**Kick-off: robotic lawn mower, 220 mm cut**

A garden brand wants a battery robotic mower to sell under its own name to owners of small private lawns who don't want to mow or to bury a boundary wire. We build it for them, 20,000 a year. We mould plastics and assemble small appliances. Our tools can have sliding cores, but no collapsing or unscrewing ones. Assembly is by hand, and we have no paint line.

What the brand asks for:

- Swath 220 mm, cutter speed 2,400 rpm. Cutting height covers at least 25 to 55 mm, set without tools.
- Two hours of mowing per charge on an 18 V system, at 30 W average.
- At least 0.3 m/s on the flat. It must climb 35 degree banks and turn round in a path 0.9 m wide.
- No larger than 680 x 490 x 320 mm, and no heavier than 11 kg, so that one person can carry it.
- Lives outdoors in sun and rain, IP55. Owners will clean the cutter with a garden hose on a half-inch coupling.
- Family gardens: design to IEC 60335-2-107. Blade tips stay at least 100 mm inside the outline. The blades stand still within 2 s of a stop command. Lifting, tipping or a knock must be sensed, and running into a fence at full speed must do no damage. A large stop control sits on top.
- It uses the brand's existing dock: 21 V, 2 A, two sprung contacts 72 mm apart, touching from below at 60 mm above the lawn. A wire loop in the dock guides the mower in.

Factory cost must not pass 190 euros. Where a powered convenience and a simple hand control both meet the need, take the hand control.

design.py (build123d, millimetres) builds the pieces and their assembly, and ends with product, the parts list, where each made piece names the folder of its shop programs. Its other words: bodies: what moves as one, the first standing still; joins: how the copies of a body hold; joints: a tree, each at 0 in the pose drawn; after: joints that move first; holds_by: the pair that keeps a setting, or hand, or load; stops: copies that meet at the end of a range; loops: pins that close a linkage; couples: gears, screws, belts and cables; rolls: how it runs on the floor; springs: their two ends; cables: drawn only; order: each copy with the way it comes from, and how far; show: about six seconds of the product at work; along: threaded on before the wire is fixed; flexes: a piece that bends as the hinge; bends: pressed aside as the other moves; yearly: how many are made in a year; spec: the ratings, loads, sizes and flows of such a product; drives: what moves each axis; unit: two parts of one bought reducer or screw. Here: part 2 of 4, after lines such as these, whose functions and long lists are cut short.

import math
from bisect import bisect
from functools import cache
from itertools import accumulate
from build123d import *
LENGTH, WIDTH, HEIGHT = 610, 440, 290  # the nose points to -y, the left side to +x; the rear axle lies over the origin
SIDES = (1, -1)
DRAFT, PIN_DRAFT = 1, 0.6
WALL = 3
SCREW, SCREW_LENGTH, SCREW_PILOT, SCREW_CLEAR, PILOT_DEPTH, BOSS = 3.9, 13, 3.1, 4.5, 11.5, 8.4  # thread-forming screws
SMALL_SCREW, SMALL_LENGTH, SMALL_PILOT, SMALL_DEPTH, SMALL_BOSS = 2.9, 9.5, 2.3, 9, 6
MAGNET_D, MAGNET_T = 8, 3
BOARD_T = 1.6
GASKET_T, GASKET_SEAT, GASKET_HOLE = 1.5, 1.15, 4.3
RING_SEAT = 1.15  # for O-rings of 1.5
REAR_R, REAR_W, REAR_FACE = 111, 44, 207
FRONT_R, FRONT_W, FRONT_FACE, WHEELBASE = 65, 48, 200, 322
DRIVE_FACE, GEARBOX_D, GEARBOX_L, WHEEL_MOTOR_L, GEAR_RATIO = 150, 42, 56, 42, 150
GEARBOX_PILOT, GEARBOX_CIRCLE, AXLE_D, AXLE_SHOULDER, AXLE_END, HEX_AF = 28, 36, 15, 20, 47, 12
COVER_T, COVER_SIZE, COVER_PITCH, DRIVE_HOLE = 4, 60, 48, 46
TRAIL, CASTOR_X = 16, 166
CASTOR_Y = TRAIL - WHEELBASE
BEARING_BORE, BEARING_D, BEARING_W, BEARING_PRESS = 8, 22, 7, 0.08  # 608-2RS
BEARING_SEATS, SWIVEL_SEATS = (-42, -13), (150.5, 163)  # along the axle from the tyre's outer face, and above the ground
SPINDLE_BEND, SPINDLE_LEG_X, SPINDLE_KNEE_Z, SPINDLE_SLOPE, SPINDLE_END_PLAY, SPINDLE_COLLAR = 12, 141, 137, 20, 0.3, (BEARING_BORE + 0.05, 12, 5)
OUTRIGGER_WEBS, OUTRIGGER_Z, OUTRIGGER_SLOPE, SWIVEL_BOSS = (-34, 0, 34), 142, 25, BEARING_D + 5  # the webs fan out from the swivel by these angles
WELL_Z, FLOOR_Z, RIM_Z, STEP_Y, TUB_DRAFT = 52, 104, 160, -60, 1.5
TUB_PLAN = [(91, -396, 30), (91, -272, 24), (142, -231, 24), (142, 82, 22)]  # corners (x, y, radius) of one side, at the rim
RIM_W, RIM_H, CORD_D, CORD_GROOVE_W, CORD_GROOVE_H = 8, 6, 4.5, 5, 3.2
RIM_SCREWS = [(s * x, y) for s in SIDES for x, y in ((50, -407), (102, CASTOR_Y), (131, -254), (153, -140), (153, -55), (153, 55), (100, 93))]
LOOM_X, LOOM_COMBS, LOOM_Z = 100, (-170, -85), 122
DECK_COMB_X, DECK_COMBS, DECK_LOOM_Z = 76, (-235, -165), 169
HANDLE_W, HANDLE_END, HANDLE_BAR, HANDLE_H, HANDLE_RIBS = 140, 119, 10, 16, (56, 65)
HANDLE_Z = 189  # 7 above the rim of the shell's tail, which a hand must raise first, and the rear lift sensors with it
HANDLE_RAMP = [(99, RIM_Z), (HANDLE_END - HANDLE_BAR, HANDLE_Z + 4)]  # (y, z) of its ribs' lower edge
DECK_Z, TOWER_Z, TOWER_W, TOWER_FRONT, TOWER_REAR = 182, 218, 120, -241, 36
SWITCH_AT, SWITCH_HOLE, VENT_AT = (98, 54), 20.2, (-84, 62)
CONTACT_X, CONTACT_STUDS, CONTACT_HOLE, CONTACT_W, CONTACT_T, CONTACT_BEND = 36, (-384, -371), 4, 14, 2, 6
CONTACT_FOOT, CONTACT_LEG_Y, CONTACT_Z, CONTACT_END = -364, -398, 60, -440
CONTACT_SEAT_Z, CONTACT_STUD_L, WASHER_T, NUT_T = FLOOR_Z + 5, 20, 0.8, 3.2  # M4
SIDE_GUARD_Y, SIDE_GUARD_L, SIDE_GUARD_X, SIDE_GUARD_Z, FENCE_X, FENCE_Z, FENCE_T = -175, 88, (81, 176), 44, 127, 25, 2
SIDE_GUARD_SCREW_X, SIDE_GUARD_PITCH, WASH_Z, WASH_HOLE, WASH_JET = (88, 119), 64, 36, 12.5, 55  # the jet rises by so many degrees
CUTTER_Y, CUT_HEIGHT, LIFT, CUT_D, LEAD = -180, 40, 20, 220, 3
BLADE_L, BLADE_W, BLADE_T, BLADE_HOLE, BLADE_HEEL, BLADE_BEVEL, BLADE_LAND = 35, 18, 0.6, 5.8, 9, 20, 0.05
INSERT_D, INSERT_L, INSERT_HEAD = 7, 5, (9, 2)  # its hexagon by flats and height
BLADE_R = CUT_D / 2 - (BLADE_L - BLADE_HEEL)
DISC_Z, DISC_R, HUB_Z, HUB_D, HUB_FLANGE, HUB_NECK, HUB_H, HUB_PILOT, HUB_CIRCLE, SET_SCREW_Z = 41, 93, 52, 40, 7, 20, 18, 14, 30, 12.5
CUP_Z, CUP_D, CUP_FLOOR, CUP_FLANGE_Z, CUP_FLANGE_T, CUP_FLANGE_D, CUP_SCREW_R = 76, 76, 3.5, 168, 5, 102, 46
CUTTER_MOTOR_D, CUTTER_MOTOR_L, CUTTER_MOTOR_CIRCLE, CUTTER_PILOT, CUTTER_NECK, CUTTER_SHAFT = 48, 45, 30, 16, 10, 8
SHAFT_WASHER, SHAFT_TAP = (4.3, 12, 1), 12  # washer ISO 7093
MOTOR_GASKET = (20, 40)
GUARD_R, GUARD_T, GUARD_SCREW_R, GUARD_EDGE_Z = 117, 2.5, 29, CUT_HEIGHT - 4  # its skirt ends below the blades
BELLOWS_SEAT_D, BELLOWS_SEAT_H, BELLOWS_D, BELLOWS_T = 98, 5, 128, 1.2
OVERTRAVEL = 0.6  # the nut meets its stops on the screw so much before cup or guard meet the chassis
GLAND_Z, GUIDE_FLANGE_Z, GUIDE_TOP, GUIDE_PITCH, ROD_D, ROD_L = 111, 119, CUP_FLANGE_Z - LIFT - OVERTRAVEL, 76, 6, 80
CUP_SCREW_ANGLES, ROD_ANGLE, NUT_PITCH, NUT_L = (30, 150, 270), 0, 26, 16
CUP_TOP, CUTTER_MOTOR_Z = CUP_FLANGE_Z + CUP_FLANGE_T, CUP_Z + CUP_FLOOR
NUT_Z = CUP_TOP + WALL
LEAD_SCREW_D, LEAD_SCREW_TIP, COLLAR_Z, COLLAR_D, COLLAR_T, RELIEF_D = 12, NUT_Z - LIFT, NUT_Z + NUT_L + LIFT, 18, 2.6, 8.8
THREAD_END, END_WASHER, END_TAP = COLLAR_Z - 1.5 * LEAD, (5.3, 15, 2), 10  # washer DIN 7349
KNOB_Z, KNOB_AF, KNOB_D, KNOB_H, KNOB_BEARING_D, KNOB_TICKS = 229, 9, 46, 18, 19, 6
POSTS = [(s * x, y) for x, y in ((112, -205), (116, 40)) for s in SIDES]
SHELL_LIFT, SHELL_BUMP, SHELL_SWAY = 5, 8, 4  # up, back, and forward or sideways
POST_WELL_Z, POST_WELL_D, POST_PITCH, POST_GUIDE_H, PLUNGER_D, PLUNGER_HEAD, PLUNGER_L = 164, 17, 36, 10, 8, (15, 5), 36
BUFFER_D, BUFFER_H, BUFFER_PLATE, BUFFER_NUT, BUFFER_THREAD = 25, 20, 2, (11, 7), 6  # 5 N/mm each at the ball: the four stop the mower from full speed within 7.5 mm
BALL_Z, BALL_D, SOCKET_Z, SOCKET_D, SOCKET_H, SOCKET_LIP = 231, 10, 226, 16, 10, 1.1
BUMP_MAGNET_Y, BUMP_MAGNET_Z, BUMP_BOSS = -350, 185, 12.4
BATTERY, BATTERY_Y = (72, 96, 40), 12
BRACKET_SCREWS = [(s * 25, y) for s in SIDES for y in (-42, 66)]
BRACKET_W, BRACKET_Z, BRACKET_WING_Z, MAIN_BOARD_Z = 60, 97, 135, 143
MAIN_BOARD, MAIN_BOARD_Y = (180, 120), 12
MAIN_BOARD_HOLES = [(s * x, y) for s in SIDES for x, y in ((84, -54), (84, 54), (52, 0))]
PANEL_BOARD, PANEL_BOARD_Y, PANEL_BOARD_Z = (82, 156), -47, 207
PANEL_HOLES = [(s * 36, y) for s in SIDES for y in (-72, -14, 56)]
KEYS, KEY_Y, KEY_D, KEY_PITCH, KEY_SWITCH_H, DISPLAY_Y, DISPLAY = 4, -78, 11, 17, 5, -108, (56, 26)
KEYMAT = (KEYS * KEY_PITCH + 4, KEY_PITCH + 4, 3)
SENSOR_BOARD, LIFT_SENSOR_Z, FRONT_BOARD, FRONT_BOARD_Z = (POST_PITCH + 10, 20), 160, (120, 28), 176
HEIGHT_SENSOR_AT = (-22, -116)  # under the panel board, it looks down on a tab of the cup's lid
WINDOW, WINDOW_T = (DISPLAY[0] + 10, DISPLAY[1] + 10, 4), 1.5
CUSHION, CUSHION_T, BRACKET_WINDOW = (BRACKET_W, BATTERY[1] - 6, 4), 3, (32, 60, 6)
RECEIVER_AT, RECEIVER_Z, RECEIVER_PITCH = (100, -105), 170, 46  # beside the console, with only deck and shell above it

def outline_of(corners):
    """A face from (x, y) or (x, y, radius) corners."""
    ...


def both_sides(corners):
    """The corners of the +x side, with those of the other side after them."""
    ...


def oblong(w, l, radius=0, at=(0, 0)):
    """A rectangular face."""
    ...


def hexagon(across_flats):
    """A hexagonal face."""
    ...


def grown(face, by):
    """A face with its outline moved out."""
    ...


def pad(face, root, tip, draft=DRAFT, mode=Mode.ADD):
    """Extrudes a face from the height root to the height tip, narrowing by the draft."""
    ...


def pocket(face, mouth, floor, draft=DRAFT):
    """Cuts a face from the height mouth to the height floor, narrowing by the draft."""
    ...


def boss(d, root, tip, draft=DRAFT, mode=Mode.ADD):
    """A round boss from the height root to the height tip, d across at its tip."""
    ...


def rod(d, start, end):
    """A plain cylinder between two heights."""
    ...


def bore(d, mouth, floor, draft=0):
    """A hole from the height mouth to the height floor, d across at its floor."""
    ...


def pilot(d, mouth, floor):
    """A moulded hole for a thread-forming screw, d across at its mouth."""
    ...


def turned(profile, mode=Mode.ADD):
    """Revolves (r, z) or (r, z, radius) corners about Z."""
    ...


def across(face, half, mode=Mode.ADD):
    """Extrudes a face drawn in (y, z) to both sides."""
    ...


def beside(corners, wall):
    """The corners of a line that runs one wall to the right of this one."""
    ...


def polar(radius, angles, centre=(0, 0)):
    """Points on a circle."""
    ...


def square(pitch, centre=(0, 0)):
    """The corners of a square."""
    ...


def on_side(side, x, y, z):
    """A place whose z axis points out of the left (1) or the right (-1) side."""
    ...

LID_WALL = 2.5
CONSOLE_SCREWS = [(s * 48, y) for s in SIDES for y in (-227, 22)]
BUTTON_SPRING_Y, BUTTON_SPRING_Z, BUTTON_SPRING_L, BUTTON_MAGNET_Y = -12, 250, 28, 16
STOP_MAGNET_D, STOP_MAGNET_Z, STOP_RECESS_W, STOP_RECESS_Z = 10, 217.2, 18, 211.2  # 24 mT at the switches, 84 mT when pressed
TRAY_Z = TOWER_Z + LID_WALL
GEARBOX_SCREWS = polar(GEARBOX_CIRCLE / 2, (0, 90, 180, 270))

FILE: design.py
@cache
def make_drive_cover():
    with BuildPart() as cover:
        pad(oblong(COVER_SIZE, COVER_SIZE, 6), 0, COVER_T, 2)
        boss(28.2, COVER_T, COVER_T + 5.5)
        boss(DRIVE_HOLE - 0.4, 0, -3)
        bore(GEARBOX_D + 0.4, -3, 0)
        bore(GEARBOX_PILOT + 0.15, 0, 2.2)
        bore(AXLE_D + 3, 0, COVER_T)
        turned([(0, COVER_T), (11.95, COVER_T), (11.95, COVER_T + 5), (12.4, COVER_T + 5.5), (0, COVER_T + 5.5)], Mode.SUBTRACT)  # lip seal 15 x 24 x 5
        turned([(23.2, 0), (23.3, 1.5), (25.9, 1.5), (26, 0)], Mode.SUBTRACT)  # O-ring 47 x 2
        with Locations(*square(COVER_PITCH), *GEARBOX_SCREWS):
            bore(SCREW_CLEAR, 0, COVER_T)
    return cover.part


@cache
def make_gearbox_housing():
    with BuildPart() as housing:
        turned([(AXLE_D / 2 + 0.5, 2), (GEARBOX_PILOT / 2, 2), (GEARBOX_PILOT / 2, 0), (GEARBOX_D / 2, 0, 0.5), (GEARBOX_D / 2, -GEARBOX_L, 0.5), (5, -GEARBOX_L), (5, -GEARBOX_L + 2), (18, -GEARBOX_L + 2), (18, -21),
                (10.5, -21), (10.5, -9), (8.5, -9), (8.5, -5), (12, -5), (12, 0), (AXLE_D / 2 + 0.5, 0)])
        with Locations(*GEARBOX_SCREWS):
            bore(4, 0, -9)
    return housing.part


@cache
def make_gearbox_output():
    with BuildPart() as output:
        rod(AXLE_D, -22, AXLE_SHOULDER)
        pad(hexagon(HEX_AF), AXLE_SHOULDER, AXLE_END, 0)
        bore(6, AXLE_END, AXLE_END - 14)
        for stage in range(3):  # three carriers with three planets each, their teeth left off
            top = -21.2 - 10.5 * stage
            rod(33, top, top - 3)
            with PolarLocations(11.3, 3, 60 * stage):
                rod(13, top - 3, top - 10.5)
    return output.part


def make_gearbox_sun():
    with BuildPart() as sun:
        rod(9.4, -GEARBOX_L + 2.5, -GEARBOX_L + 10)
        bore(5, -GEARBOX_L, -GEARBOX_L + 10)
    return sun.part


def ring(inside, outside, width):
    """A plain ring on z = 0."""
    with BuildPart() as part:
        rod(outside, 0, width)
        if inside:
            bore(inside, 0, width)
    return part.part


def motor_stator(d, length, rotor_d, shaft_d):
    """A brushless motor's can, end bells and winding, below its face at z = 0."""
    bore_r, gap_r = shaft_d / 2 + 0.02, rotor_d / 2 + 0.5
    turned([(bore_r, 0), (d / 2, 0, 1), (d / 2, -length, 2), (0, -length), (0, -length + 1), (bore_r, -length + 1), (bore_r, -length + 7), (gap_r, -length + 7), (gap_r, -8), (bore_r, -8)])


def make_wheel_motor_stator():
    with BuildPart() as stator:
        motor_stator(GEARBOX_D, WHEEL_MOTOR_L, 18, 5)
    return stator.part


def make_wheel_motor_rotor():
    with BuildPart() as rotor:
        rod(5, 10, -WHEEL_MOTOR_L + 1.2)
        rod(18, -8.2, -WHEEL_MOTOR_L + 7.2)
    return rotor.part


def lip_seal(shaft, outside, width=5):
    with BuildPart() as seal:
        r, big = shaft / 2, outside / 2
        turned([(big, 0), (big, width), (r + 0.8, width), (r, 1.2), (r + 1.3, 0.6), (r + 1.6, width - 1.3), (big - 1, width - 1.3), (big - 1, 0)])
    return seal.part


# ---------------------------------------------------------------- front castors
def tapped_hole(d, drill, depth):
    """Cuts a blind tapped hole with its drill's point, from z = 0 upward."""
    turned([(0, 0), (d / 2, 0), (d / 2, depth), (drill / 2, depth), (drill / 2, depth + 3 - 0.3 * drill), (0, depth + 3)], Mode.SUBTRACT)


def spindle_corners(side):
    """The middle line of a castor's spindle about its swivel: down the stem, over the tyre's shoulder, down the leg and out along the axle."""
    leg, end = Vector(side * (SPINDLE_LEG_X - CASTOR_X), -TRAIL), FRONT_FACE + BEARING_SEATS[1] + BEARING_W + SPINDLE_END_PLAY
    return [Vector(0, 0, SWIVEL_SEATS[1] + BEARING_W + SPINDLE_END_PLAY), Vector(0, 0, SPINDLE_KNEE_Z), leg + Vector(0, 0, SPINDLE_KNEE_Z - leg.length * math.tan(math.radians(SPINDLE_SLOPE))),
            leg + Vector(0, 0, FRONT_R), Vector(side * (end - CASTOR_X), -TRAIL, FRONT_R)]


def spindle_ends(side):
    """Its two end faces, with z pointing into the rod."""
    corners = spindle_corners(side)
    return [Plane(end, z_dir=near - end) for end, near in (corners[:2], corners[:-3:-1])]


def spindle(side):
    with BuildPart() as bent:
        with BuildLine() as path:
            FilletPolyline(*spindle_corners(side), radius=SPINDLE_BEND)
        with BuildSketch(spindle_ends(side)[0]):
            Circle(BEARING_BORE / 2)
        sweep(path=path.wire())
        chamfer(bent.faces().filter_by(GeomType.PLANE).edges(), 0.5)
        with Locations(*spindle_ends(side)):
            tapped_hole(5, 4.2, END_TAP)
    return bent.part


def make_left_spindle():
    return spindle(1)


def make_right_spindle():
    return spindle(-1)


BEARING_BALLS, BEARING_BALL_R, BEARING_BALL_CIRCLE, RACE_LANDS = 7, 2, 15, (12.5, 17.6)  # of a 608


def bearing_outer_ring():
    """With its two seals and its balls."""
    (lip, land), outside = (d / 2 for d in RACE_LANDS), BEARING_D / 2
    side = [(outside, 0), (land + 0.8, 0), (land + 0.8, 0.3), (lip, 0.3), (lip, 1), (land, 1)]
    with BuildPart() as outer:
        turned([*side, *((r, BEARING_W - z) for r, z in reversed(side))])
        with Locations((0, 0, BEARING_W / 2)), PolarLocations(BEARING_BALL_CIRCLE / 2, BEARING_BALLS):
            Sphere(BEARING_BALL_R - 0.01)
    return outer.part


def bearing_inner_ring():
    with BuildPart() as inner:
        add(ring(BEARING_BORE, RACE_LANDS[0], BEARING_W))
        with Locations((0, 0, BEARING_W / 2)):
            Torus(BEARING_BALL_CIRCLE / 2, BEARING_BALL_R, mode=Mode.SUBTRACT)
    return inner.part


# ---------------------------------------------------------------- tub and deck
GUIDE_SCREWS = square(GUIDE_PITCH, (0, CUTTER_Y))
SIDE_GUARD_SCREWS = [(s * x, SIDE_GUARD_Y + k * SIDE_GUARD_PITCH / 2) for s in SIDES for x in SIDE_GUARD_SCREW_X for k in SIDES]
CONTACT_HOLES = [(s * CONTACT_X, y) for s in SIDES for y in CONTACT_STUDS]
POST_SCREWS = [(x, y + k * POST_PITCH / 2) for x, y in POSTS for k in SIDES]
FRONT_BOARD_SCREWS = [(s * POST_PITCH / 2, BUMP_MAGNET_Y) for s in SIDES]
PANEL_SCREWS = [(x, PANEL_BOARD_Y + y) for x, y in PANEL_HOLES]
RECEIVER_SCREWS = square(RECEIVER_PITCH, RECEIVER_AT)[::3]
ROD_AT, ROD_FOOT = polar(CUP_SCREW_R, [ROD_ANGLE])[0], GUIDE_FLANGE_Z + 2
KEY_PLACES = [((k - (KEYS - 1) / 2) * KEY_PITCH, KEY_Y) for k in range(KEYS)]


def tub_plan(grow=0):
    """The outline of the tub's wall at its rim, moved out by so much."""
    return grown(outline_of(both_sides(TUB_PLAN)), grow)


@cache
def tub_body(inset=0):
    """The tub's outside as one solid, or with an inset the room inside it: a deep well at the rear, a high floor over the cutter."""
    side = [(-420, RIM_Z + 1), (-420, FLOOR_Z + inset), (STEP_Y + inset, FLOOR_Z + inset, 6 + inset), (STEP_Y + 2.5 + inset, WELL_Z + inset, 9 - inset), (100, WELL_Z + inset), (100, RIM_Z + 1)]
    with BuildPart() as body:
        pad(tub_plan(-inset), RIM_Z, WELL_Z - 5, TUB_DRAFT)
        across(outline_of(side), WIDTH, Mode.INTERSECT)
        fillet([e for e in body.edges() if e.bounding_box().max.Z < RIM_Z - 1 and (abs(e.center().X) > 1 or abs(e.center().Y - STEP_Y) > 50)], 4.5 - inset)
    return body.part


def outrigger():
    """A ribbed arm of the tub with the seats of a castor's two bearings; about the swivel, with the tub toward -x."""
    reach, seat = CASTOR_X - TUB_PLAN[0][0] + 25, (BEARING_D - BEARING_PRESS) / 2
    low, high = SWIVEL_SEATS[0], SWIVEL_SEATS[1] + BEARING_W
    fan = polar(reach, [180 + way * (OUTRIGGER_WEBS[-1] + 2) for way in SIDES])
    with BuildPart() as arm:
        for angle in OUTRIGGER_WEBS:
            pad(Rot(0, 0, 180 + angle) * oblong(reach, WALL + 0.2, at=(reach / 2, 0)), RIM_Z - 1, FLOOR_Z + 6, 0.6)
        turned([(0, OUTRIGGER_Z + 1), (SWIVEL_BOSS / 2, OUTRIGGER_Z + 1), (reach + 1, OUTRIGGER_Z + 1 - (reach - SWIVEL_BOSS / 2) * math.tan(math.radians(OUTRIGGER_SLOPE))), (reach + 1, 0), (0, 0)], Mode.SUBTRACT)  # the wheel sweeps under it
        pad(outline_of([(0, 8), fan[1], fan[0], (0, -8)]), RIM_Z, RIM_Z - WALL, 2)
        for tip in (OUTRIGGER_Z, high):
            pad(Face(Wire.make_circle(SWIVEL_BOSS / 2 + 0.3)), RIM_Z, tip)
        turned([(0, OUTRIGGER_Z), (seat + 0.7, OUTRIGGER_Z), (seat + 0.5, low), (seat, low + 0.6), (seat, low + BEARING_W), (seat - 1.3, low + BEARING_W), (seat - 1.4, RIM_Z),
                (seat - 1.3, high - BEARING_W), (seat, high - BEARING_W), (seat, high - 0.6), (seat + 0.5, high), (0, high)], Mode.SUBTRACT)
    return arm.part


@cache
def make_tub():
    floor, well, wall_x = FLOOR_Z + WALL, WELL_Z + WALL, TUB_PLAN[-1][0] - WALL
    drives = [on_side(side, 0, 0, REAR_R) for side in SIDES]
    with BuildPart() as tub:
        add(tub_body())
        pad(tub_plan(RIM_W), RIM_Z, RIM_Z - RIM_H, 2)
        with Locations(*RIM_SCREWS):
            boss(BOSS, RIM_Z, RIM_Z - 14)
        with Locations(*[Pos(side * CASTOR_X, CASTOR_Y) * Rot(0, 0, 90 - 90 * side) for side in SIDES]):
            add(outrigger())
        with Locations(*drives):  # a ring and four bosses for each drive
            boss(DRIVE_HOLE + 7.4, wall_x, DRIVE_FACE)
            with Locations(*square(COVER_PITCH)):
                boss(BOSS, wall_x, DRIVE_FACE)
            with PolarLocations(28.3, 4, 45):
                pad(oblong(7, 2.4), wall_x, DRIVE_FACE - 2)
        with Locations((0, CUTTER_Y)):  # the bellows' cuff is stretched over this collar
            boss(BELLOWS_SEAT_D, FLOOR_Z + 1, FLOOR_Z - BELLOWS_SEAT_H)
            bore(BELLOWS_SEAT_D - 4.6, FLOOR_Z - BELLOWS_SEAT_H, FLOOR_Z, DRAFT)
        add(tub_body(WALL), mode=Mode.SUBTRACT)
        with BuildPart(mode=Mode.SUBTRACT):  # groove for the sealing cord
            pad(tub_plan(CORD_GROOVE_W), RIM_Z, RIM_Z - CORD_GROOVE_H, 2)
            pocket(tub_plan(0.1), RIM_Z - CORD_GROOVE_H, RIM_Z, 2)
        with Locations((0, CUTTER_Y)):  # gland for the O-ring 75 x 3, and the seat of the guide
            boss(CUP_D + 11, floor, GLAND_Z + 4)
            turned([(0, FLOOR_Z), (CUP_D / 2 + 0.6, FLOOR_Z), (CUP_D / 2 + 0.7, floor), (CUP_D / 2 + 2.5, floor), (CUP_D / 2 + 2.55, GLAND_Z - 0.2), (CUP_D / 2 + 3.35, GLAND_Z - 0.2), (CUP_D / 2 + 3.5, GLAND_Z + 4), (0, GLAND_Z + 4)], Mode.SUBTRACT)
        for x, y, w, l in ((0, CASTOR_Y, 176, 2), (0, -236, 262, 2), (0, -110, 277, 2), (66, -226, 2, 324), (-66, -226, 2, 324)):  # ribs on the high floor
            pad(oblong(w, l, at=(x, y)), floor - 0.5, floor + 8)
        with Locations(*[(side * LOOM_X + k * 8.5, y) for side in SIDES for k in SIDES for y in LOOM_COMBS]):  # combs that keep the looms from the cutter's cup
            pad(oblong(2.6, 9), floor - 0.5, LOOM_Z + 7)
        for side in SIDES:  # ribs round the battery
            pad(oblong(2.2, 70, at=(side * (BATTERY[0] / 2 + 1.5), BATTERY_Y)), well - 0.5, well + 14)
            pad(oblong(24, 2.2, at=(0, BATTERY_Y + side * (BATTERY[1] / 2 + 1.5))), well - 0.5, well + 14)
        with Locations(*BRACKET_SCREWS):
            boss(BOSS + 0.6, well - 0.5, BRACKET_Z)
            bore(4.6, WELL_Z, BRACKET_Z - PILOT_DEPTH - WALL, DRAFT)
            pilot(SCREW_PILOT, BRACKET_Z, BRACKET_Z - PILOT_DEPTH)
        with Locations(*GUIDE_SCREWS):
            boss(BOSS, floor - 0.5, GUIDE_FLANGE_Z)
            pilot(SCREW_PILOT, GUIDE_FLANGE_Z, GUIDE_FLANGE_Z - PILOT_DEPTH)
        with Locations(*SIDE_GUARD_SCREWS):
            boss(BOSS, floor - 0.5, FLOOR_Z + PILOT_DEPTH + 2)
            pilot(SCREW_PILOT, FLOOR_Z, FLOOR_Z + PILOT_DEPTH)
        with Locations(*RIM_SCREWS):
            pilot(SCREW_PILOT, RIM_Z, RIM_Z - PILOT_DEPTH)
        with Locations(*CONTACT_HOLES):
            boss(11, floor - 0.5, CONTACT_SEAT_Z, 3)
            bore(4.5, FLOOR_Z, CONTACT_SEAT_Z)
            bore(7.8, FLOOR_Z, FLOOR_Z + RING_SEAT)  # O-ring 4 x 1.5
        with Locations(SWITCH_AT):
            bore(SWITCH_HOLE, WELL_Z, well)
            bore(23.8, WELL_Z, WELL_Z + RING_SEAT)  # O-ring 20 x 1.5
        with Locations(*drives):
            bore(DRIVE_HOLE, DRIVE_FACE, wall_x - 4, DRAFT)
            with Locations(*square(COVER_PITCH)):
                pilot(SCREW_PILOT, DRIVE_FACE, DRIVE_FACE - 10.2)
    return tub.part


def make_rim_seal():
    """The cord as it lies in its groove."""
    path = tub_plan(CORD_GROOVE_W / 2).outer_wire()
    with BuildPart() as cord:
        with BuildSketch(Plane(path @ 0, z_dir=path % 0)):
            Circle(CORD_D / 2)
        sweep(path=path)
    return cord.part


@cache
def deck_body(inset=0):
    """The deck's dome and tower as one solid, or with an inset the room inside them."""
    foot, top = RIM_Z - 4, DECK_Z - inset
    with BuildPart() as body:
        pad(tub_plan(-WALL - 0.4 - inset), RIM_Z, top, 3)
        pad(tub_plan(-WALL - 0.4 - inset), RIM_Z, foot - bool(inset), -1 if inset else 2)
        across(outline_of([(-402, foot - 2), (-402, top - 15), (-368 + inset / 4, top, 20 - inset), (100, top), (100, foot - 2)]), WIDTH, Mode.INTERSECT)
        pad(oblong(TOWER_W - 2 * inset, TOWER_REAR - TOWER_FRONT - 2 * inset, 12 - inset, at=(0, (TOWER_FRONT + TOWER_REAR) / 2)), top - 1, TOWER_Z - inset, 2)
        fillet(body.faces().sort_by(Axis.Z)[-1].edges(), 4 - inset)
    return body.part


def handle():
    """A bar behind the deck, open at the top, on two pairs of ribs."""
    (_, waist), top, middle = HANDLE_RAMP[-1], HANDLE_Z + HANDLE_H, (0, HANDLE_END - HANDLE_BAR / 2)
    with BuildPart() as grip:
        for tip, draft in ((top, DRAFT), (HANDLE_Z, 35)):
            pad(oblong(HANDLE_W, HANDLE_BAR, 4, at=middle), waist, tip, draft)
        pocket(oblong(HANDLE_W - 2 * LID_WALL, HANDLE_BAR - 2 * LID_WALL, 1.5, at=middle), top, waist)
        with Locations(middle):
            bore(3, HANDLE_Z, waist)  # drain
        with BuildPart():
            for x in (side * x for side in SIDES for x in HANDLE_RIBS):
                pad(oblong(WALL + 0.4, 90, at=(x, HANDLE_END - 40)), RIM_Z, top, 0.6)
            across(outline_of([(48, RIM_Z), *HANDLE_RAMP, (HANDLE_END - 1, waist), (HANDLE_END - 1, top - 0.5), (90, top - 0.5, 20), (48, DECK_Z - 1)]), HANDLE_W, Mode.INTERSECT)
    return grip.part


@cache
def make_deck():
    under, tower_under = DECK_Z - WALL, TOWER_Z - WALL
    with BuildPart() as deck:
        add(deck_body())
        pad(tub_plan(RIM_W), RIM_Z, RIM_Z + WALL, 2)
        with Locations(*RIM_SCREWS):
            boss(BOSS + 1.6, RIM_Z, RIM_Z + WALL, 2)
            bore(SCREW_CLEAR, RIM_Z, RIM_Z + WALL)
        add(handle())
        add(deck_body(WALL), mode=Mode.SUBTRACT)
        with Locations(*POSTS):  # sealed wells for the shell's posts, with a seat for the O-ring 18 x 1.5
            boss(POST_WELL_D + 4.6, under + 0.5, POST_WELL_Z - LID_WALL)
            bore(POST_WELL_D - 0.6, DECK_Z, POST_WELL_Z, DRAFT)
            bore(21.2, DECK_Z, DECK_Z - RING_SEAT)
        with Locations(*POST_SCREWS):  # these go on down to carry the lift sensors
            boss(BOSS - 0.6, under + 0.5, DECK_Z - PILOT_DEPTH - 2)
            boss(SMALL_BOSS, DECK_Z - PILOT_DEPTH - 1, LIFT_SENSOR_Z)
            pilot(SMALL_PILOT, LIFT_SENSOR_Z, LIFT_SENSOR_Z + SMALL_DEPTH)
            pilot(SCREW_PILOT, DECK_Z, DECK_Z - PILOT_DEPTH + 0.5)
        with Locations(*FRONT_BOARD_SCREWS):
            boss(SMALL_BOSS, DECK_Z - 0.5, FRONT_BOARD_Z + SMALL_DEPTH + 2)
        for places, root, tip in ((FRONT_BOARD_SCREWS, under, FRONT_BOARD_Z), (RECEIVER_SCREWS, under, RECEIVER_Z)):
            with Locations(*places):
                boss(SMALL_BOSS, root + 0.5, tip)
                pilot(SMALL_PILOT, tip, tip + SMALL_DEPTH)
        with Locations(*PANEL_SCREWS):
            boss(SMALL_BOSS, tower_under + 0.5, PANEL_BOARD_Z)
            pilot(SMALL_PILOT, PANEL_BOARD_Z, PANEL_BOARD_Z + SMALL_DEPTH)
        with Locations(*CONSOLE_SCREWS):
            boss(BOSS, tower_under + 0.5, TOWER_Z - PILOT_DEPTH - 2.5)
            pilot(SCREW_PILOT, TOWER_Z, TOWER_Z - PILOT_DEPTH - 0.5)
        with Locations((0, CUTTER_Y)):  # the height screw's bearing between collar and knob, with a gland for the O-ring 12 x 2
            boss(KNOB_BEARING_D, TOWER_Z - 0.5, KNOB_Z, 3)
            turned([(0, tower_under), (LEAD_SCREW_D / 2 + 2, tower_under), (LEAD_SCREW_D / 2 + 1.65, tower_under + 0.5), (LEAD_SCREW_D / 2 + 1.65, tower_under + 2.8),
                    (LEAD_SCREW_D / 2 + 0.15, tower_under + 2.8), (LEAD_SCREW_D / 2 + 0.15, KNOB_Z), (0, KNOB_Z)], Mode.SUBTRACT)
            pad(oblong(10, 2.2, at=ROD_AT), tower_under + 0.5, ROD_FOOT + ROD_L + 0.6)  # keeps the guide rod in its seat
        for w, start, end, root, tip, mode in ((STOP_RECESS_W + 5, BUTTON_MAGNET_Y - 12, TOWER_REAR - 2.6, tower_under + 0.5, STOP_RECESS_Z - 2, Mode.ADD),
                                               (STOP_RECESS_W, BUTTON_MAGNET_Y - 9.5, TOWER_REAR + 6, TOWER_Z, STOP_RECESS_Z, Mode.SUBTRACT)):
            pad(oblong(w, end - start, at=(0, (start + end) / 2)), root, tip, 2, mode)  # lets the stop magnet down to its switches, and drains to the rear
        with BuildPart():  # a frame that squeezes the keymat's wall and seals on it
            for grow, feature, ends in ((3, pad, (tower_under + 0.5, tower_under - 4)), (-1.2, pocket, (tower_under - 4, tower_under + 0.5))):
                feature(oblong(KEYMAT[0] + grow, KEYMAT[1] + grow, KEYMAT[2] + grow / 2, at=(0, KEY_Y)), *ends, 2)
        with Locations(*KEY_PLACES):
            bore(KEY_D + 0.6, tower_under, TOWER_Z)
        pocket(oblong(*DISPLAY, 2, at=(0, DISPLAY_Y)), TOWER_Z, tower_under)
        with BuildPart():  # past the buffers' stroke the shell's magnet boss stops in this ring, whose two slots drain it
            w, l, middle = BUMP_BOSS + 2 * SHELL_SWAY + 0.2, BUMP_BOSS + SHELL_BUMP + SHELL_SWAY + 0.3, (0, BUMP_MAGNET_Y + (SHELL_BUMP - SHELL_SWAY) / 2)
            pad(oblong(w + 2 * WALL, l + 2 * WALL, 8 + WALL, at=middle), DECK_Z - 0.5, DECK_Z + 10)
            pocket(oblong(w, l, 8, at=middle), DECK_Z + 10, DECK_Z - 0.5)
            pocket(oblong(30, 2.4, at=middle), DECK_Z + 10, DECK_Z - 0.5)
        with Locations(VENT_AT):
            bore(12.3, DECK_Z, under)
            bore(15.8, DECK_Z, DECK_Z - RING_SEAT)  # O-ring 12 x 1.5
        for x, y, w, l in ((0, -258, 200, 2), (0, -328, 171, 2), (100, -150, 76, 2), (-100, -150, 76, 2), (100, -60, 76, 2), (-100, -60, 76, 2)):  # ribs
            pad(oblong(w, l, at=(x, y)), under + 0.5, under - 7)
        with Locations(*[(side * DECK_COMB_X + k * 3.5, y) for side in SIDES for k in SIDES for y in DECK_COMBS]):  # combs that keep the sensors' leads on the deck
            pad(oblong(2.6, 9), under + 0.5, DECK_LOOM_Z - 7)
    return deck.part


@cache
def make_side_guard():
    """Its fence keeps feet and hands from the blades and carries a wash port; z = 0 is the tub's underside, +x outboard."""
    (inner, outer), half, depth = SIDE_GUARD_X, SIDE_GUARD_L / 2, FLOOR_Z - FENCE_Z
    taper = depth * math.tan(math.radians(PIN_DRAFT))
    box = lambda inset: oblong(outer - FENCE_X + taper - 2 * inset, SIDE_GUARD_L - 2 * inset, 12 - inset, at=((outer + FENCE_X - taper) / 2, 0))
    with BuildPart() as guard:
        pad(box(0), 0, -depth, PIN_DRAFT)
        pocket(box(taper + FENCE_T), -depth, -WALL, PIN_DRAFT)
        with BuildSketch(Plane.XZ):  # outboard of the fence it is shallower
            add(outline_of([(FENCE_X + 6, -depth), (outer + 1, -depth), (outer + 1, SIDE_GUARD_Z - FLOOR_Z), (FENCE_X + 18, SIDE_GUARD_Z - FLOOR_Z, 10)]))
        extrude(amount=half, both=True, mode=Mode.SUBTRACT)
        pocket(oblong(20, 42, at=(outer, 0)), -depth, WASH_Z + 22 - FLOOR_Z, 3)  # lets the hose coupling in
        pad(oblong(FENCE_X + 13 - inner, SIDE_GUARD_L - 1, 4, at=((FENCE_X + 13 + inner) / 2, 0)), 0, -WALL, 2)
        with BuildPart():  # gussets from the fence to the inner screws
            for y in (side * (half - 4.5) for side in SIDES):
                pad(oblong(FENCE_X + 2 - inner, 2.6, at=((FENCE_X + 4 + inner) / 2, y)), -1, -24, PIN_DRAFT)
            with BuildSketch(Plane.XZ):
                add(outline_of([(inner, 0), (inner, -WALL - 1), (FENCE_X + 6, -24), (FENCE_X + 6, 0)]))
            extrude(amount=half, both=True, mode=Mode.INTERSECT)
        with Locations(*[(x, k * SIDE_GUARD_PITCH / 2) for x in SIDE_GUARD_SCREW_X for k in SIDES]):
            bore(SCREW_CLEAR, 0, -WALL)
        with Locations(on_side(1, FENCE_X, 0, WASH_Z - FLOOR_Z)):
            bore(WASH_HOLE, -WALL, FENCE_T + 2)
    return guard.part


def make_wash_port():
    """A half-inch garden hose nipple; the nozzle in its M12 stub points up under the guard's skirt, at the blades on their highest setting. z = 0 is the wall, -x is up."""
    with BuildPart() as port:
        turned([(0, -10), (6, -10), (6, 0), (10, 0), (10, 4), (8.5, 4), (8.5, 10), (6.8, 11), (6.8, 14), (8, 14.5), (8, 19), (6, 19), (6, 22), (7.8, 22), (7.8, 25, 1), (4.5, 25), (4.5, 0), (3, -6), (0, -6)])
        with Locations(Pos(Z=-5) * Rot(0, WASH_JET, 0)):
            bore(3, 0, -12)
    return port.part


def panel_nut(d, across_flats, height):
    with BuildPart() as nut:
        pad(hexagon(across_flats), 0, height, 0)
        bore(d, 0, height)
    return nut.part


def make_battery_bracket():
    """Holds the battery down and carries the main board over the motors."""
    length, half, wing = MAIN_BOARD[1] + 6, BRACKET_W / 2, MAIN_BOARD[0] / 2
    with BuildPart() as bracket:
        pad(oblong(2 * wing, length, 6, at=(0, BATTERY_Y)), BRACKET_WING_Z + LID_WALL, BRACKET_WING_Z, 2)
        pad(oblong(2 * half + 6, length - 1, 6, at=(0, BATTERY_Y)), BRACKET_WING_Z + 1, BRACKET_Z)
        pocket(oblong(2 * half + 1, length - 6, 3.5, at=(0, BATTERY_Y)), BRACKET_WING_Z + LID_WALL, BRACKET_Z + LID_WALL)
        pocket(oblong(*BRACKET_WINDOW, at=(0, BATTERY_Y)), BRACKET_Z + LID_WALL, BRACKET_Z)
        with Locations(*BRACKET_SCREWS):
            bore(SCREW_CLEAR, BRACKET_Z, BRACKET_Z + LID_WALL)
        with Locations(*[(x, MAIN_BOARD_Y + y) for x, y in MAIN_BOARD_HOLES]):
            boss(SMALL_BOSS + 0.4, BRACKET_WING_Z + 1, MAIN_BOARD_Z)
            pilot(SMALL_PILOT, MAIN_BOARD_Z, BRACKET_WING_Z)
    return bracket.part

def make_battery():
    """Ten 18650 cells in their shrink wrap, on z = 0."""
    w, l, h = BATTERY
    with BuildPart() as pack:
        across(oblong(l - 8, h - 8, at=(0, h / 2)), w / 2 - 1)
        with Locations(*[on_side(1, 0, k * (l - 20) / 4, z) for k in range(-2, 3) for z in (10, h - 10)]):
            rod(20, -w / 2, w / 2)
    return pack.part


def make_battery_pad():
    with BuildPart() as cushion:
        pad(oblong(*CUSHION), 0, CUSHION_T, 0)
        pocket(oblong(*BRACKET_WINDOW), 0, CUSHION_T, 0)
    return cushion.part


def make_charging_contact():
    """A strip under the nose that the dock's springs slide along; z = 0 is the tub's underside."""
    drop, foot = CONTACT_Z - FLOOR_Z, CONTACT_FOOT
    inside, outside = CONTACT_BEND, CONTACT_BEND + CONTACT_T
    with BuildPart() as contact:
        across(outline_of([(foot, 0), (CONTACT_LEG_Y, 0, outside), (CONTACT_LEG_Y, drop + CONTACT_T, inside), (CONTACT_END, drop + CONTACT_T), (CONTACT_END, drop),
                           (CONTACT_LEG_Y + CONTACT_T, drop, outside), (CONTACT_LEG_Y + CONTACT_T, -CONTACT_T, inside), (foot, -CONTACT_T)]), CONTACT_W / 2)
        with Locations(*[(0, y) for y in CONTACT_STUDS]):
            bore(CONTACT_HOLE, 0, -CONTACT_T)
    return contact.part


def make_main_switch():
    """A round sealed rocker with an M20 thread; z = 0 is the panel's outside."""
    with BuildPart() as switch:
        turned([(0, 5), (8, 4), (8.5, 2), (13, 2, 1), (13, 0), (10, 0), (10, -18), (0, -18)])
        with Locations((4, 0), (-4, 0)):
            pad(oblong(0.8, 4.8), -18, -25, 0)
    return switch.part


def make_vent():
    with BuildPart() as vent:
        rod(12, 0, -8)
        pad(hexagon(17), 0, 3, 0)
        rod(16, 3, 6)
        bore(6, -8, 2)
    return vent.part


# ---------------------------------------------------------------- cutter and its height screw, about the cutter's axis
CUTTER_MOTOR_SCREWS = polar(CUTTER_MOTOR_CIRCLE / 2, (45, 135, 225, 315))
GUARD_SCREWS = polar(GUARD_SCREW_R, (0, 120, 240))
HUB_SCREWS = polar(HUB_CIRCLE / 2, (60, 180, 300))
CUP_SCREWS = polar(CUP_SCREW_R, CUP_SCREW_ANGLES)
CABLE_HOLE_AT, CABLE_HOLE = (0, 26), (16, 13, 3)  # the motor's plugs pass it


def make_cutter_guide():
    outside = CUP_D + 6.4
    with BuildPart() as guide:
        pad(oblong(GUIDE_PITCH + 11, GUIDE_PITCH + 11, 5.5), GUIDE_FLANGE_Z, GUIDE_FLANGE_Z + WALL, 2)
        boss(outside - 0.6, GUIDE_FLANGE_Z, GUIDE_TOP, 0.7)
        boss(outside, GUIDE_FLANGE_Z, GLAND_Z)
        with Locations(ROD_AT):
            mouth, seat = GUIDE_FLANGE_Z + 14, ROD_D / 2 - 0.025
            boss(ROD_D + 6.4, GUIDE_FLANGE_Z, mouth)
            turned([(0, ROD_FOOT), (seat, ROD_FOOT), (seat, mouth - 0.5), (seat + 0.5, mouth), (0, mouth)], Mode.SUBTRACT)
        waist = (GLAND_Z + GUIDE_TOP) / 2
        turned([(0, GLAND_Z), (CUP_D / 2 + 0.4, GLAND_Z), (CUP_D / 2 + 0.2, waist), (CUP_D / 2 + 0.4, GUIDE_TOP - 0.8), (CUP_D / 2 + 1, GUIDE_TOP), (0, GUIDE_TOP)], Mode.SUBTRACT)
        with Locations(*square(GUIDE_PITCH)):
            bore(SCREW_CLEAR, GUIDE_FLANGE_Z, GUIDE_FLANGE_Z + WALL)
    return guide.part


SEAL_BORE, SEAL_MOUTH_Z, CUP_GATE_W, METAL_PILOT = CUTTER_PILOT + 0.02, CUP_Z - 5, 20, (3.3, 12)  # the pilot holes are drilled


def make_motor_cup(stock=0):
    """A die casting that takes the motor's heat to the disc's draught; cast with draft and stock, then turned where it slides and seals."""
    r, seat = CUP_D / 2, SEAL_BORE / 2 - stock
    outside = [(r + stock, CUP_Z), (r + stock + 0.9, CUP_FLANGE_Z)] if stock else [(r - 1, CUP_Z), (r, CUP_Z + 2), (r, CUP_FLANGE_Z)]
    inside = [(seat, CUTTER_MOTOR_Z), (seat - stock, CUP_Z + CUP_FLOOR / 2), (seat, SEAL_MOUTH_Z)] if stock else [(seat, CUTTER_MOTOR_Z), (seat, SEAL_MOUTH_Z + 0.5), (seat + 0.5, SEAL_MOUTH_Z)]
    with BuildPart() as cup:
        turned([(10.4, SEAL_MOUTH_Z), (10.6, CUP_Z), *outside, (CUP_FLANGE_D / 2, CUP_FLANGE_Z), (CUP_FLANGE_D / 2 - 0.15, CUP_TOP), (r - 1.8, CUP_TOP), (r - 3.4, CUTTER_MOTOR_Z, 1), *inside])
        pad(oblong(6, CUP_GATE_W + 2, 1, at=(3 - CUP_FLANGE_D / 2, 0)), CUP_FLANGE_Z, CUP_FLANGE_Z + 3, 0)  # a straight land, where the gate is trimmed
        add(Pos(Z=CUTTER_MOTOR_Z - GASKET_SEAT) * ring(MOTOR_GASKET[0] - 1, MOTOR_GASKET[1] + 1, GASKET_SEAT), mode=Mode.SUBTRACT)
        with Locations(*GUARD_SCREWS):
            boss(BOSS - 0.4, CUTTER_MOTOR_Z - 0.5, CUP_Z + PILOT_DEPTH + 2.5)
            if not stock:
                d, depth = METAL_PILOT
                turned([(0, CUP_Z), (d / 2, CUP_Z), (d / 2, CUP_Z + depth - 0.3 * d), (0, CUP_Z + depth)], Mode.SUBTRACT)
        with Locations(*CUTTER_MOTOR_SCREWS):
            bore(SCREW_CLEAR, CUP_Z, CUTTER_MOTOR_Z)
        with Locations(*CUP_SCREWS):
            bore(SCREW_CLEAR, CUP_FLANGE_Z, CUP_TOP)
        with Locations(ROD_AT):
            bore(ROD_D + 0.5, CUP_FLANGE_Z, CUP_TOP)
    return cup.part


def make_motor_gasket():
    with BuildPart() as gasket:
        add(ring(*MOTOR_GASKET, GASKET_T))
        with Locations(*CUTTER_MOTOR_SCREWS):
            bore(GASKET_HOLE, 0, GASKET_T)
    return gasket.part


def make_cup_lid():
    with BuildPart() as lid:
        boss(CUP_FLANGE_D + 1, CUP_TOP, NUT_Z, 2)
        pad(oblong(24, 42, 4, at=(HEIGHT_SENSOR_AT[0], HEIGHT_SENSOR_AT[1] - CUTTER_Y - 9)), CUP_TOP, NUT_Z, 2)  # the height sensor looks at this tab
        boss(CUP_D - 4.3, CUP_TOP, CUP_TOP - 4, 2)
        bore(CUP_D - 9.3, CUP_TOP - 4, CUP_TOP, 2)
        with Locations(*CUP_SCREWS):
            boss(BOSS, NUT_Z - 0.5, CUP_TOP + PILOT_DEPTH)
            pilot(SCREW_PILOT, CUP_TOP, CUP_TOP + PILOT_DEPTH)
        with Locations((NUT_PITCH / 2, 0), (-NUT_PITCH / 2, 0)):
            boss(SMALL_BOSS, CUP_TOP + 0.5, NUT_Z - SMALL_DEPTH)
            pilot(SMALL_PILOT, NUT_Z, NUT_Z - SMALL_DEPTH)
        bore(18.3, NUT_Z, CUP_TOP)
        pocket(oblong(*CABLE_HOLE, at=CABLE_HOLE_AT), NUT_Z, CUP_TOP)
        with Locations(ROD_AT):
            bore(ROD_D + 0.3, NUT_Z, CUP_TOP)
    return lid.part


def make_height_nut():
    with BuildPart() as nut:
        rod(34, 0, 3)
        rod(18, 0, NUT_L)
        bore(LEAD_SCREW_D, 0, NUT_L)
        with Locations((NUT_PITCH / 2, 0), (-NUT_PITCH / 2, 0)):
            bore(3.4, 0, 3)
    return nut.part


KNOB_SEAT, KNOB_TAP = KNOB_Z + 13, 9


def make_height_screw():
    """Its collar stops the nut at the top, and the washer on its tip at the bottom, so that a hand's force stays within screw and nut."""
    r = LEAD_SCREW_D / 2
    with BuildPart() as screw:
        turned([(0, LEAD_SCREW_TIP), (r - 1.2, LEAD_SCREW_TIP), (r, LEAD_SCREW_TIP + 1.2), (r, THREAD_END), (RELIEF_D / 2, THREAD_END), (RELIEF_D / 2, COLLAR_Z),
                (COLLAR_D / 2, COLLAR_Z), (COLLAR_D / 2, COLLAR_Z + COLLAR_T), (r, COLLAR_Z + COLLAR_T), (r, KNOB_Z), (0, KNOB_Z)])
        pad(hexagon(KNOB_AF), KNOB_Z, KNOB_SEAT, 0)
        with Locations(Pos(Z=KNOB_SEAT) * Rot(180, 0, 0)):
            tapped_hole(4, 3.3, KNOB_TAP)
        with Locations((0, 0, LEAD_SCREW_TIP)):
            tapped_hole(5, 4.2, END_TAP)
    return screw.part


def make_height_knob():
    top = KNOB_Z + KNOB_H
    with BuildSketch() as grip:
        Circle(KNOB_D / 2)
        with PolarLocations(KNOB_D / 2 + 4.5, 8, 22.5):
            Circle(7, mode=Mode.SUBTRACT)
        fillet(grip.vertices(), 4)
    with BuildPart() as knob:
        pad(grip.face(), KNOB_Z, top, 2)
        pocket(grown(grip.face(), -LID_WALL), KNOB_Z, top - LID_WALL, 2)
        boss(KNOB_AF + 6, top - 1, KNOB_Z)
        pocket(hexagon(KNOB_AF + 0.3), KNOB_Z, KNOB_SEAT, 0.5)
        bore(SCREW_CLEAR, KNOB_SEAT, top)
        bore(9, top, KNOB_SEAT + LID_WALL, 3)
        pocket(oblong(1.2, 12, at=(0, KNOB_D / 2 - 9)), top, top - 0.5, 3)  # pointer
    return knob.part


def make_cutter_motor_stator():
    with BuildPart() as stator:
        motor_stator(CUTTER_MOTOR_D, CUTTER_MOTOR_L, 22, CUTTER_NECK)
        add(ring(CUTTER_NECK + 0.04, CUTTER_PILOT - 0.1, 2))
        with Locations(*CUTTER_MOTOR_SCREWS):
            bore(4, 0, -8)
    return stator.part


SHAFT_END = CUTTER_MOTOR_Z - HUB_Z + WALL - 0.5


def make_cutter_motor_rotor():
    """A screw in the shaft's end draws the hub against the shoulder."""
    with BuildPart() as rotor:
        rod(CUTTER_SHAFT, SHAFT_END, 0)
        rod(CUTTER_NECK, CUTTER_MOTOR_Z - HUB_Z - HUB_H, -CUTTER_MOTOR_L + 1.2)
        rod(22, -8.2, -CUTTER_MOTOR_L + 7.2)
        pocket(oblong(2, CUTTER_SHAFT, at=(CUTTER_SHAFT / 2, 0)), SHAFT_END, SHAFT_END - 19, 0)  # flat for the set screw
        bore(4, SHAFT_END, SHAFT_END - SHAFT_TAP)
    return rotor.part


HUB_PROFILE = [(HUB_PILOT / 2 - 0.55, -WALL), (HUB_PILOT / 2 - 0.05, -WALL + 0.5), (HUB_PILOT / 2 - 0.05, 0), (HUB_D / 2 - 0.5, 0), (HUB_D / 2, 0.5), (HUB_D / 2, HUB_FLANGE - 0.5), (HUB_D / 2 - 0.5, HUB_FLANGE),
               (HUB_NECK / 2, HUB_FLANGE), (HUB_NECK / 2, HUB_H - 0.5), (HUB_NECK / 2 - 0.5, HUB_H)]
HUB_BORE, HUB_LEAD_IN = CUTTER_SHAFT + 0.02, 0.3


def make_cutter_hub():
    with BuildPart() as hub:
        turned([(HUB_BORE / 2, -WALL), *HUB_PROFILE, (HUB_BORE / 2 + HUB_LEAD_IN, HUB_H), (HUB_BORE / 2, HUB_H - HUB_LEAD_IN)])
        with Locations(*HUB_SCREWS):
            bore(4, 0, HUB_FLANGE)
        with Locations(on_side(1, 0, 0, SET_SCREW_Z)):
            bore(5, HUB_NECK, 0)
    return hub.part


def make_cutter_disc():
    flat, top = BLADE_R - 28, DISC_Z + WALL
    with BuildPart() as disc:
        turned([(HUB_PILOT / 2 + 0.05, HUB_Z), (26, HUB_Z, 8), (flat + 1, top, 8), (DISC_R - 2.3, top, 1), (DISC_R - 2.1, top + 5), (DISC_R - 0.2, top + 5), (DISC_R, DISC_Z), (flat, DISC_Z, 11), (25, HUB_Z - WALL, 5), (HUB_PILOT / 2 + 0.05, HUB_Z - WALL)])
        with BuildPart():  # ribs from the cone to the rim
            with PolarLocations(0, 6):
                pad(oblong(DISC_R - 35, 2.1, at=(DISC_R / 2 + 16.5, 0)), top - 1, top + 4.5)
            turned([(0, HUB_Z - 1), (26, HUB_Z - 1), (flat, top - 1), (0, top - 1)], Mode.SUBTRACT)
        with Locations((BLADE_R, 0), (-BLADE_R, 0)):  # the brass inserts go right through, so that the screws' shoulders seat on metal; their hexagons lie in pockets
            boss(INSERT_HEAD[0] + 5, top - 0.5, top + 4.8)
            pocket(hexagon(INSERT_HEAD[0] + 0.3), top + 5, DISC_Z + INSERT_L)
            bore(INSERT_D - 0.08, DISC_Z, DISC_Z + INSERT_L)
        with Locations(*HUB_SCREWS):
            bore(SCREW_CLEAR, HUB_Z - WALL, HUB_Z)
    return disc.part


def make_blade():
    """About its pivot; both long edges cut, since the disc turns either way."""
    run = (BLADE_T - BLADE_LAND) / math.tan(math.radians(BLADE_BEVEL))
    with BuildPart() as blade:
        pad(oblong(BLADE_L, BLADE_W, 1, at=(BLADE_L / 2 - BLADE_HEEL, 0)), 0, BLADE_T, 0)
        across(outline_of(both_sides([(BLADE_W / 2, 0), (BLADE_W / 2, BLADE_LAND), (BLADE_W / 2 - run, BLADE_T)])), BLADE_L, Mode.INTERSECT)
        bore(BLADE_HOLE, 0, BLADE_T)
    return blade.part


BLADE_SCREW_HEAD, BLADE_SCREW_SHOULDER, BLADE_SCREW_L, BLADE_SCREW_THREAD, BLADE_SCREW_SOCKET = (9.6, 3), (5.5, DISC_Z - CUT_HEIGHT), 8, 6.2, (3, 2)


def make_blade_screw():
    """A shoulder screw, M4: the blade swings on the shoulder."""
    (head, head_h), (shoulder, shoulder_h) = BLADE_SCREW_HEAD, BLADE_SCREW_SHOULDER
    with BuildPart() as screw:
        turned([(0, head_h), (head / 2 - 1, head_h), (head / 2, head_h - 1), (head / 2, 0), (shoulder / 2, 0), (shoulder / 2, -shoulder_h), (2, -shoulder_h), (2, -BLADE_SCREW_L + 0.5), (1.5, -BLADE_SCREW_L), (0, -BLADE_SCREW_L)])
        pocket(hexagon(BLADE_SCREW_SOCKET[0]), head_h, head_h - BLADE_SCREW_SOCKET[1], 0)
    return screw.part


def make_blade_guard():
    r, collar, under = CUP_D / 2 + 0.3, FLOOR_Z - LIFT - OVERTRAVEL, CUP_Z - GUARD_T
    with BuildPart() as guard:
        turned([(HUB_D / 2 + 2, under), (HUB_D / 2 + 2, CUP_Z), (r, CUP_Z), (r + 0.2, collar), (r + 2.2, collar), (r + 2.4, CUP_Z, 1), (50, CUP_Z, 10), (GUARD_R - 2, 58, 8), (GUARD_R, GUARD_EDGE_Z + 2), (GUARD_R, GUARD_EDGE_Z),
                (GUARD_R - GUARD_T, GUARD_EDGE_Z), (GUARD_R - 2 - GUARD_T + 0.3, 58 - GUARD_T + 0.5, 5.5), (49.7, under, 7.5)])
        with Locations(*GUARD_SCREWS):
            bore(SCREW_CLEAR, under, CUP_Z)
    return guard.part


def bellows_line():
    """The (r, z) corners of the bellows' inside; its cuffs are stretched over the collars of guard and tub."""
    low, high, fold = CUP_D / 2 + 2.3, BELLOWS_SEAT_D / 2 - 0.3, BELLOWS_D / 2 - BELLOWS_T
    start, end = CUP_Z + 6, FLOOR_Z - BELLOWS_SEAT_H
    return [(low, CUP_Z + 1), *((r, start + k * (end - start) / 4) for k, r in enumerate((low, fold, high + 3, fold, high))), (high, FLOOR_Z)]


def make_cutter_bellows():
    """Keeps clippings and grit off the cup's sliding face."""
    with BuildPart() as bellows:
        turned([*bellows_line(), *reversed(beside(bellows_line(), BELLOWS_T))])
    return bellows.part


# ---------------------------------------------------------------- shell posts
LIFT_SPRING_L = DECK_Z - POST_WELL_Z - PLUNGER_HEAD[1]
BUFFER_Z = POST_WELL_Z + PLUNGER_L
STUD_Z, BEND_Z = BUFFER_Z + BUFFER_H, BUFFER_Z + BUFFER_H / 2
BUMP_TILT, SWAY_TILT = (round(math.degrees(math.asin(travel / (BALL_Z - BEND_Z))), 1) for travel in (SHELL_BUMP, SHELL_SWAY))
PLUNGER_TIP = PLUNGER_L + BUFFER_THREAD
PLUNGER_PROFILE = [(0, MAGNET_T), (MAGNET_D / 2 + 0.05, MAGNET_T), (MAGNET_D / 2 + 0.05, 0), (PLUNGER_HEAD[0] / 2 - 0.4, 0), (PLUNGER_HEAD[0] / 2, 0.4), (PLUNGER_HEAD[0] / 2, PLUNGER_HEAD[1]),
                   (PLUNGER_D / 2, PLUNGER_HEAD[1]), (PLUNGER_D / 2, PLUNGER_L), (2.7, PLUNGER_L), (2.7, PLUNGER_L + 1), (3, PLUNGER_L + 1.3), (3, PLUNGER_TIP - 0.7), (2.3, PLUNGER_TIP), (0, PLUNGER_TIP)]  # it ends in an M6 thread


def make_plunger():
    with BuildPart() as plunger:
        turned(PLUNGER_PROFILE)
    return plunger.part


@cache
def make_post_cap():
    """Guides the plunger and stops its lift; z = 0 is the deck."""
    stop = SHELL_LIFT - LIFT_SPRING_L
    with BuildPart() as cap:
        pad(outline_of(both_sides([(4.5, -POST_PITCH / 2 - 5.5, 4), (14.5, 0, 12), (4.5, POST_PITCH / 2 + 5.5, 4)])), 0, WALL, 2)
        boss(13.6, WALL, POST_GUIDE_H)
        boss(11, 0, stop)
        turned([(0, stop), (PLUNGER_D / 2 + 0.5, stop), (PLUNGER_D / 2 + 0.13, stop + 0.5), (PLUNGER_D / 2 + 0.05, 0), (PLUNGER_D / 2 + 0.15, POST_GUIDE_H), (0, POST_GUIDE_H)], Mode.SUBTRACT)
        with Locations((0, POST_PITCH / 2), (0, -POST_PITCH / 2)):
            bore(SCREW_CLEAR, 0, WALL)
    return cap.part


def make_buffer_plate():
    """One end plate of a rubber buffer, with its nut."""
    with BuildPart() as plate:
        rod(BUFFER_D, 0, BUFFER_PLATE)
        rod(BUFFER_NUT[0], 0, BUFFER_NUT[1])
        bore(6, 0, BUFFER_NUT[1])
    return plate.part


def make_buffer_rubber():
    with BuildPart() as rubber:
        rod(BUFFER_D, BUFFER_PLATE, BUFFER_H - BUFFER_PLATE)
        for face, way in ((0, 1), (BUFFER_H, -1)):
            bore(BUFFER_NUT[0], face, face + way * BUFFER_NUT[1])
    return rubber.part


def make_ball_stud():
    """z = 0 is the face under its hexagon."""
    centre = BALL_Z - STUD_Z
    with BuildPart() as stud:
        turned([(0, -BUFFER_THREAD), (2.3, -BUFFER_THREAD), (3, 0.7 - BUFFER_THREAD), (3, 1), (3.5, 1), (2.5, centre - 5), (2.5, centre), (0, centre)])
        pad(hexagon(10), 0, 2.5, 0)
        with Locations((0, 0, centre)):
            Sphere(BALL_D / 2)
    return stud.part


def make_ball_socket():
    """z = 0 is the mouth of the shell's boss."""
    centre = BALL_Z - SOCKET_Z
    with BuildPart() as socket:
        turned([(BALL_D / 2 + 1, -1.5), (SOCKET_D / 2 + 1.5, -1.5), (SOCKET_D / 2 + 1.5, 0), (SOCKET_D / 2 - 0.05, 0), (SOCKET_D / 2 - 0.14, SOCKET_H - 1), (SOCKET_D / 2 - 0.8, SOCKET_H), (3, SOCKET_H), (3, centre), (BALL_D / 2 - SOCKET_LIP, centre), (BALL_D / 2 - SOCKET_LIP, 1)])
        with Locations((0, 0, centre)):
            Sphere(BALL_D / 2, mode=Mode.SUBTRACT)
    return socket.part


BOOT_L = BUFFER_Z - DECK_Z - WALL - 0.5


def boot_line():
    """The (r, z) corners of the boot's inside; its cuffs are stretched over cap and plunger."""
    low, fold, high = 6.45, 10, PLUNGER_D / 2 - 0.2
    return [(low, 0), (low, 5), (fold, 8.5), (high, BOOT_L - 3), (high, BOOT_L)]


def make_post_boot():
    with BuildPart() as boot:
        turned([*boot_line(), *reversed(beside(boot_line(), 1))])
    return boot.part


# ---------------------------------------------------------------- boards and panel
def bare_board(size, holes):
    with BuildPart() as board:
        pad(oblong(*size, 2), 0, BOARD_T, 0)
        with Locations(*holes):
            bore(3.2, 0, BOARD_T)
    return board.part


SENSOR_HOLES = [(side * POST_PITCH / 2, 0) for side in SIDES]


def make_main_board():
    return bare_board(MAIN_BOARD, MAIN_BOARD_HOLES)


def make_panel_board():
    return bare_board(PANEL_BOARD, PANEL_HOLES)


def make_sensor_board():
    return bare_board(SENSOR_BOARD, SENSOR_HOLES)


def make_front_board():
    return bare_board(FRONT_BOARD, SENSOR_HOLES)


def make_keymat():
    """z = 0 is the panel board; each key is hollow over its switch."""
    web, top = TOWER_Z - WALL - PANEL_BOARD_Z, TRAY_Z + 1.5 - PANEL_BOARD_Z
    with BuildPart() as mat:
        pad(oblong(*KEYMAT), 0, web, 2)
        with GridLocations(KEY_PITCH, 0, KEYS, 1):
            bore(KEY_D + 3, 0, web - 0.6, 2)
            boss(KEY_D - 0.4, web, top)
            boss(KEY_D - 5, web, KEY_SWITCH_H + 0.4, 2)
    return mat.part


def make_display_window():
    with BuildPart() as window:
        pad(oblong(*WINDOW), 0, WINDOW_T, 0)
    return window.part


def make_display():
    with BuildPart() as display:
        pad(oblong(DISPLAY[0] - 3, DISPLAY[1] - 3, 0.5), 0, 7, 0)
    return display.part


def make_receiver():
    """The satellite receiver's board, hung by two corners, with its patch antenna above and its can and plug below."""
    with BuildPart() as receiver:
        pad(oblong(RECEIVER_PITCH + 8, RECEIVER_PITCH + 8, 3), 0, -BOARD_T, 0)
        pad(oblong(35, 35, 4), 0, 6, 0)
        pad(oblong(17, 22), -BOARD_T, -4, 0)
        pad(oblong(12, 5, at=(0, 22)), -BOARD_T, -7, 0)
        with Locations(*square(RECEIVER_PITCH)):
            bore(3.2, 0, -BOARD_T)
    return receiver.part


# ---------------------------------------------------------------- standard parts, drawn simply
def screw_part(d, length, head, head_h, drive, point=0.5):
    """z = 0 is the face under the head."""
    with BuildPart() as screw:
        turned([(0, head_h), (head / 2, head_h, min(head_h / 2, 1.2)), (head / 2, 0), (d / 2, 0), (d / 2, -length + point), (max(d / 2 - point, 0.4), -length), (0, -length)])
        pocket(hexagon(drive), head_h, head_h * 0.45, 0)
    return screw.part


def tapping_screw(d, length):
    return screw_part(d, length, 1.9 * d, 0.83 * d, 0.7 * d, 0.8 * d)


def set_screw(d, length):
    with BuildPart() as screw:
        turned([(0, 0), (d / 2, 0), (d / 2, -length + 0.6), (d / 2 - 0.6, -length), (0, -length)])
        pocket(hexagon(d / 2), 0, -2.3, 0)
    return screw.part


def lock_nut_m4():
    with BuildPart() as nut:
        pad(hexagon(7), 0, NUT_T, 0)
        rod(6.6, NUT_T, 5)
        bore(4, 0, 5)
    return nut.part


def make_stud():
    with BuildPart() as stud:
        turned([(0, 0), (2, 0), (2, CONTACT_STUD_L - 0.5), (1.55, CONTACT_STUD_L), (0, CONTACT_STUD_L)])
    return stud.part


def make_ring_terminal():
    with BuildPart() as terminal:
        rod(8, 0, 0.8)
        pad(oblong(3, 9, at=(0, 6)), 0, 0.8, 0)
        add(Solid.make_cylinder(2, 10, Plane((0, 6, 2.1), z_dir=(0, 1, 0))))
        bore(4.3, 0, 0.8)
    return terminal.part


def make_insert():
    with BuildPart() as insert:
        rod(INSERT_D, 0, INSERT_L)
        pad(hexagon(INSERT_HEAD[0]), INSERT_L, INSERT_L + INSERT_HEAD[1], 0)
        bore(4, 0, INSERT_L + INSERT_HEAD[1])
    return insert.part


def o_ring(inside, cord):
    with BuildPart() as seal:
        Torus((inside + cord) / 2, cord / 2)
    return seal.part


def plain_rod(d, length):
    with BuildPart() as part:
        rod(d, 0, length)
        chamfer(part.edges().filter_by(GeomType.CIRCLE), d / 20)
    return part.part


def coil_spring(wire, outside, length):
    return ring(outside - 2 * wire, outside, length)


LIFT_SPRING, BUTTON_SPRING = (1.1, 14), (1.2, 12)  # wire and outside


def make_lift_spring():
    return coil_spring(*LIFT_SPRING, LIFT_SPRING_L)


def make_button_spring():
    return coil_spring(*BUTTON_SPRING, BUTTON_SPRING_L)


HATCH_SPRING_WIRE, HATCH_SPRING_R, HATCH_SPRING_PITCH, HATCH_SPRING_LEGS, HATCH_SPRING_LEG_ANGLE = 1.4, 3.8, 1.5, (24.4, 35.4), 47
HATCH_SPRING_WOUND = 8 * 360 + 180 - HATCH_SPRING_LEG_ANGLE
HATCH_SPRING_W = HATCH_SPRING_PITCH * HATCH_SPRING_WOUND / 360
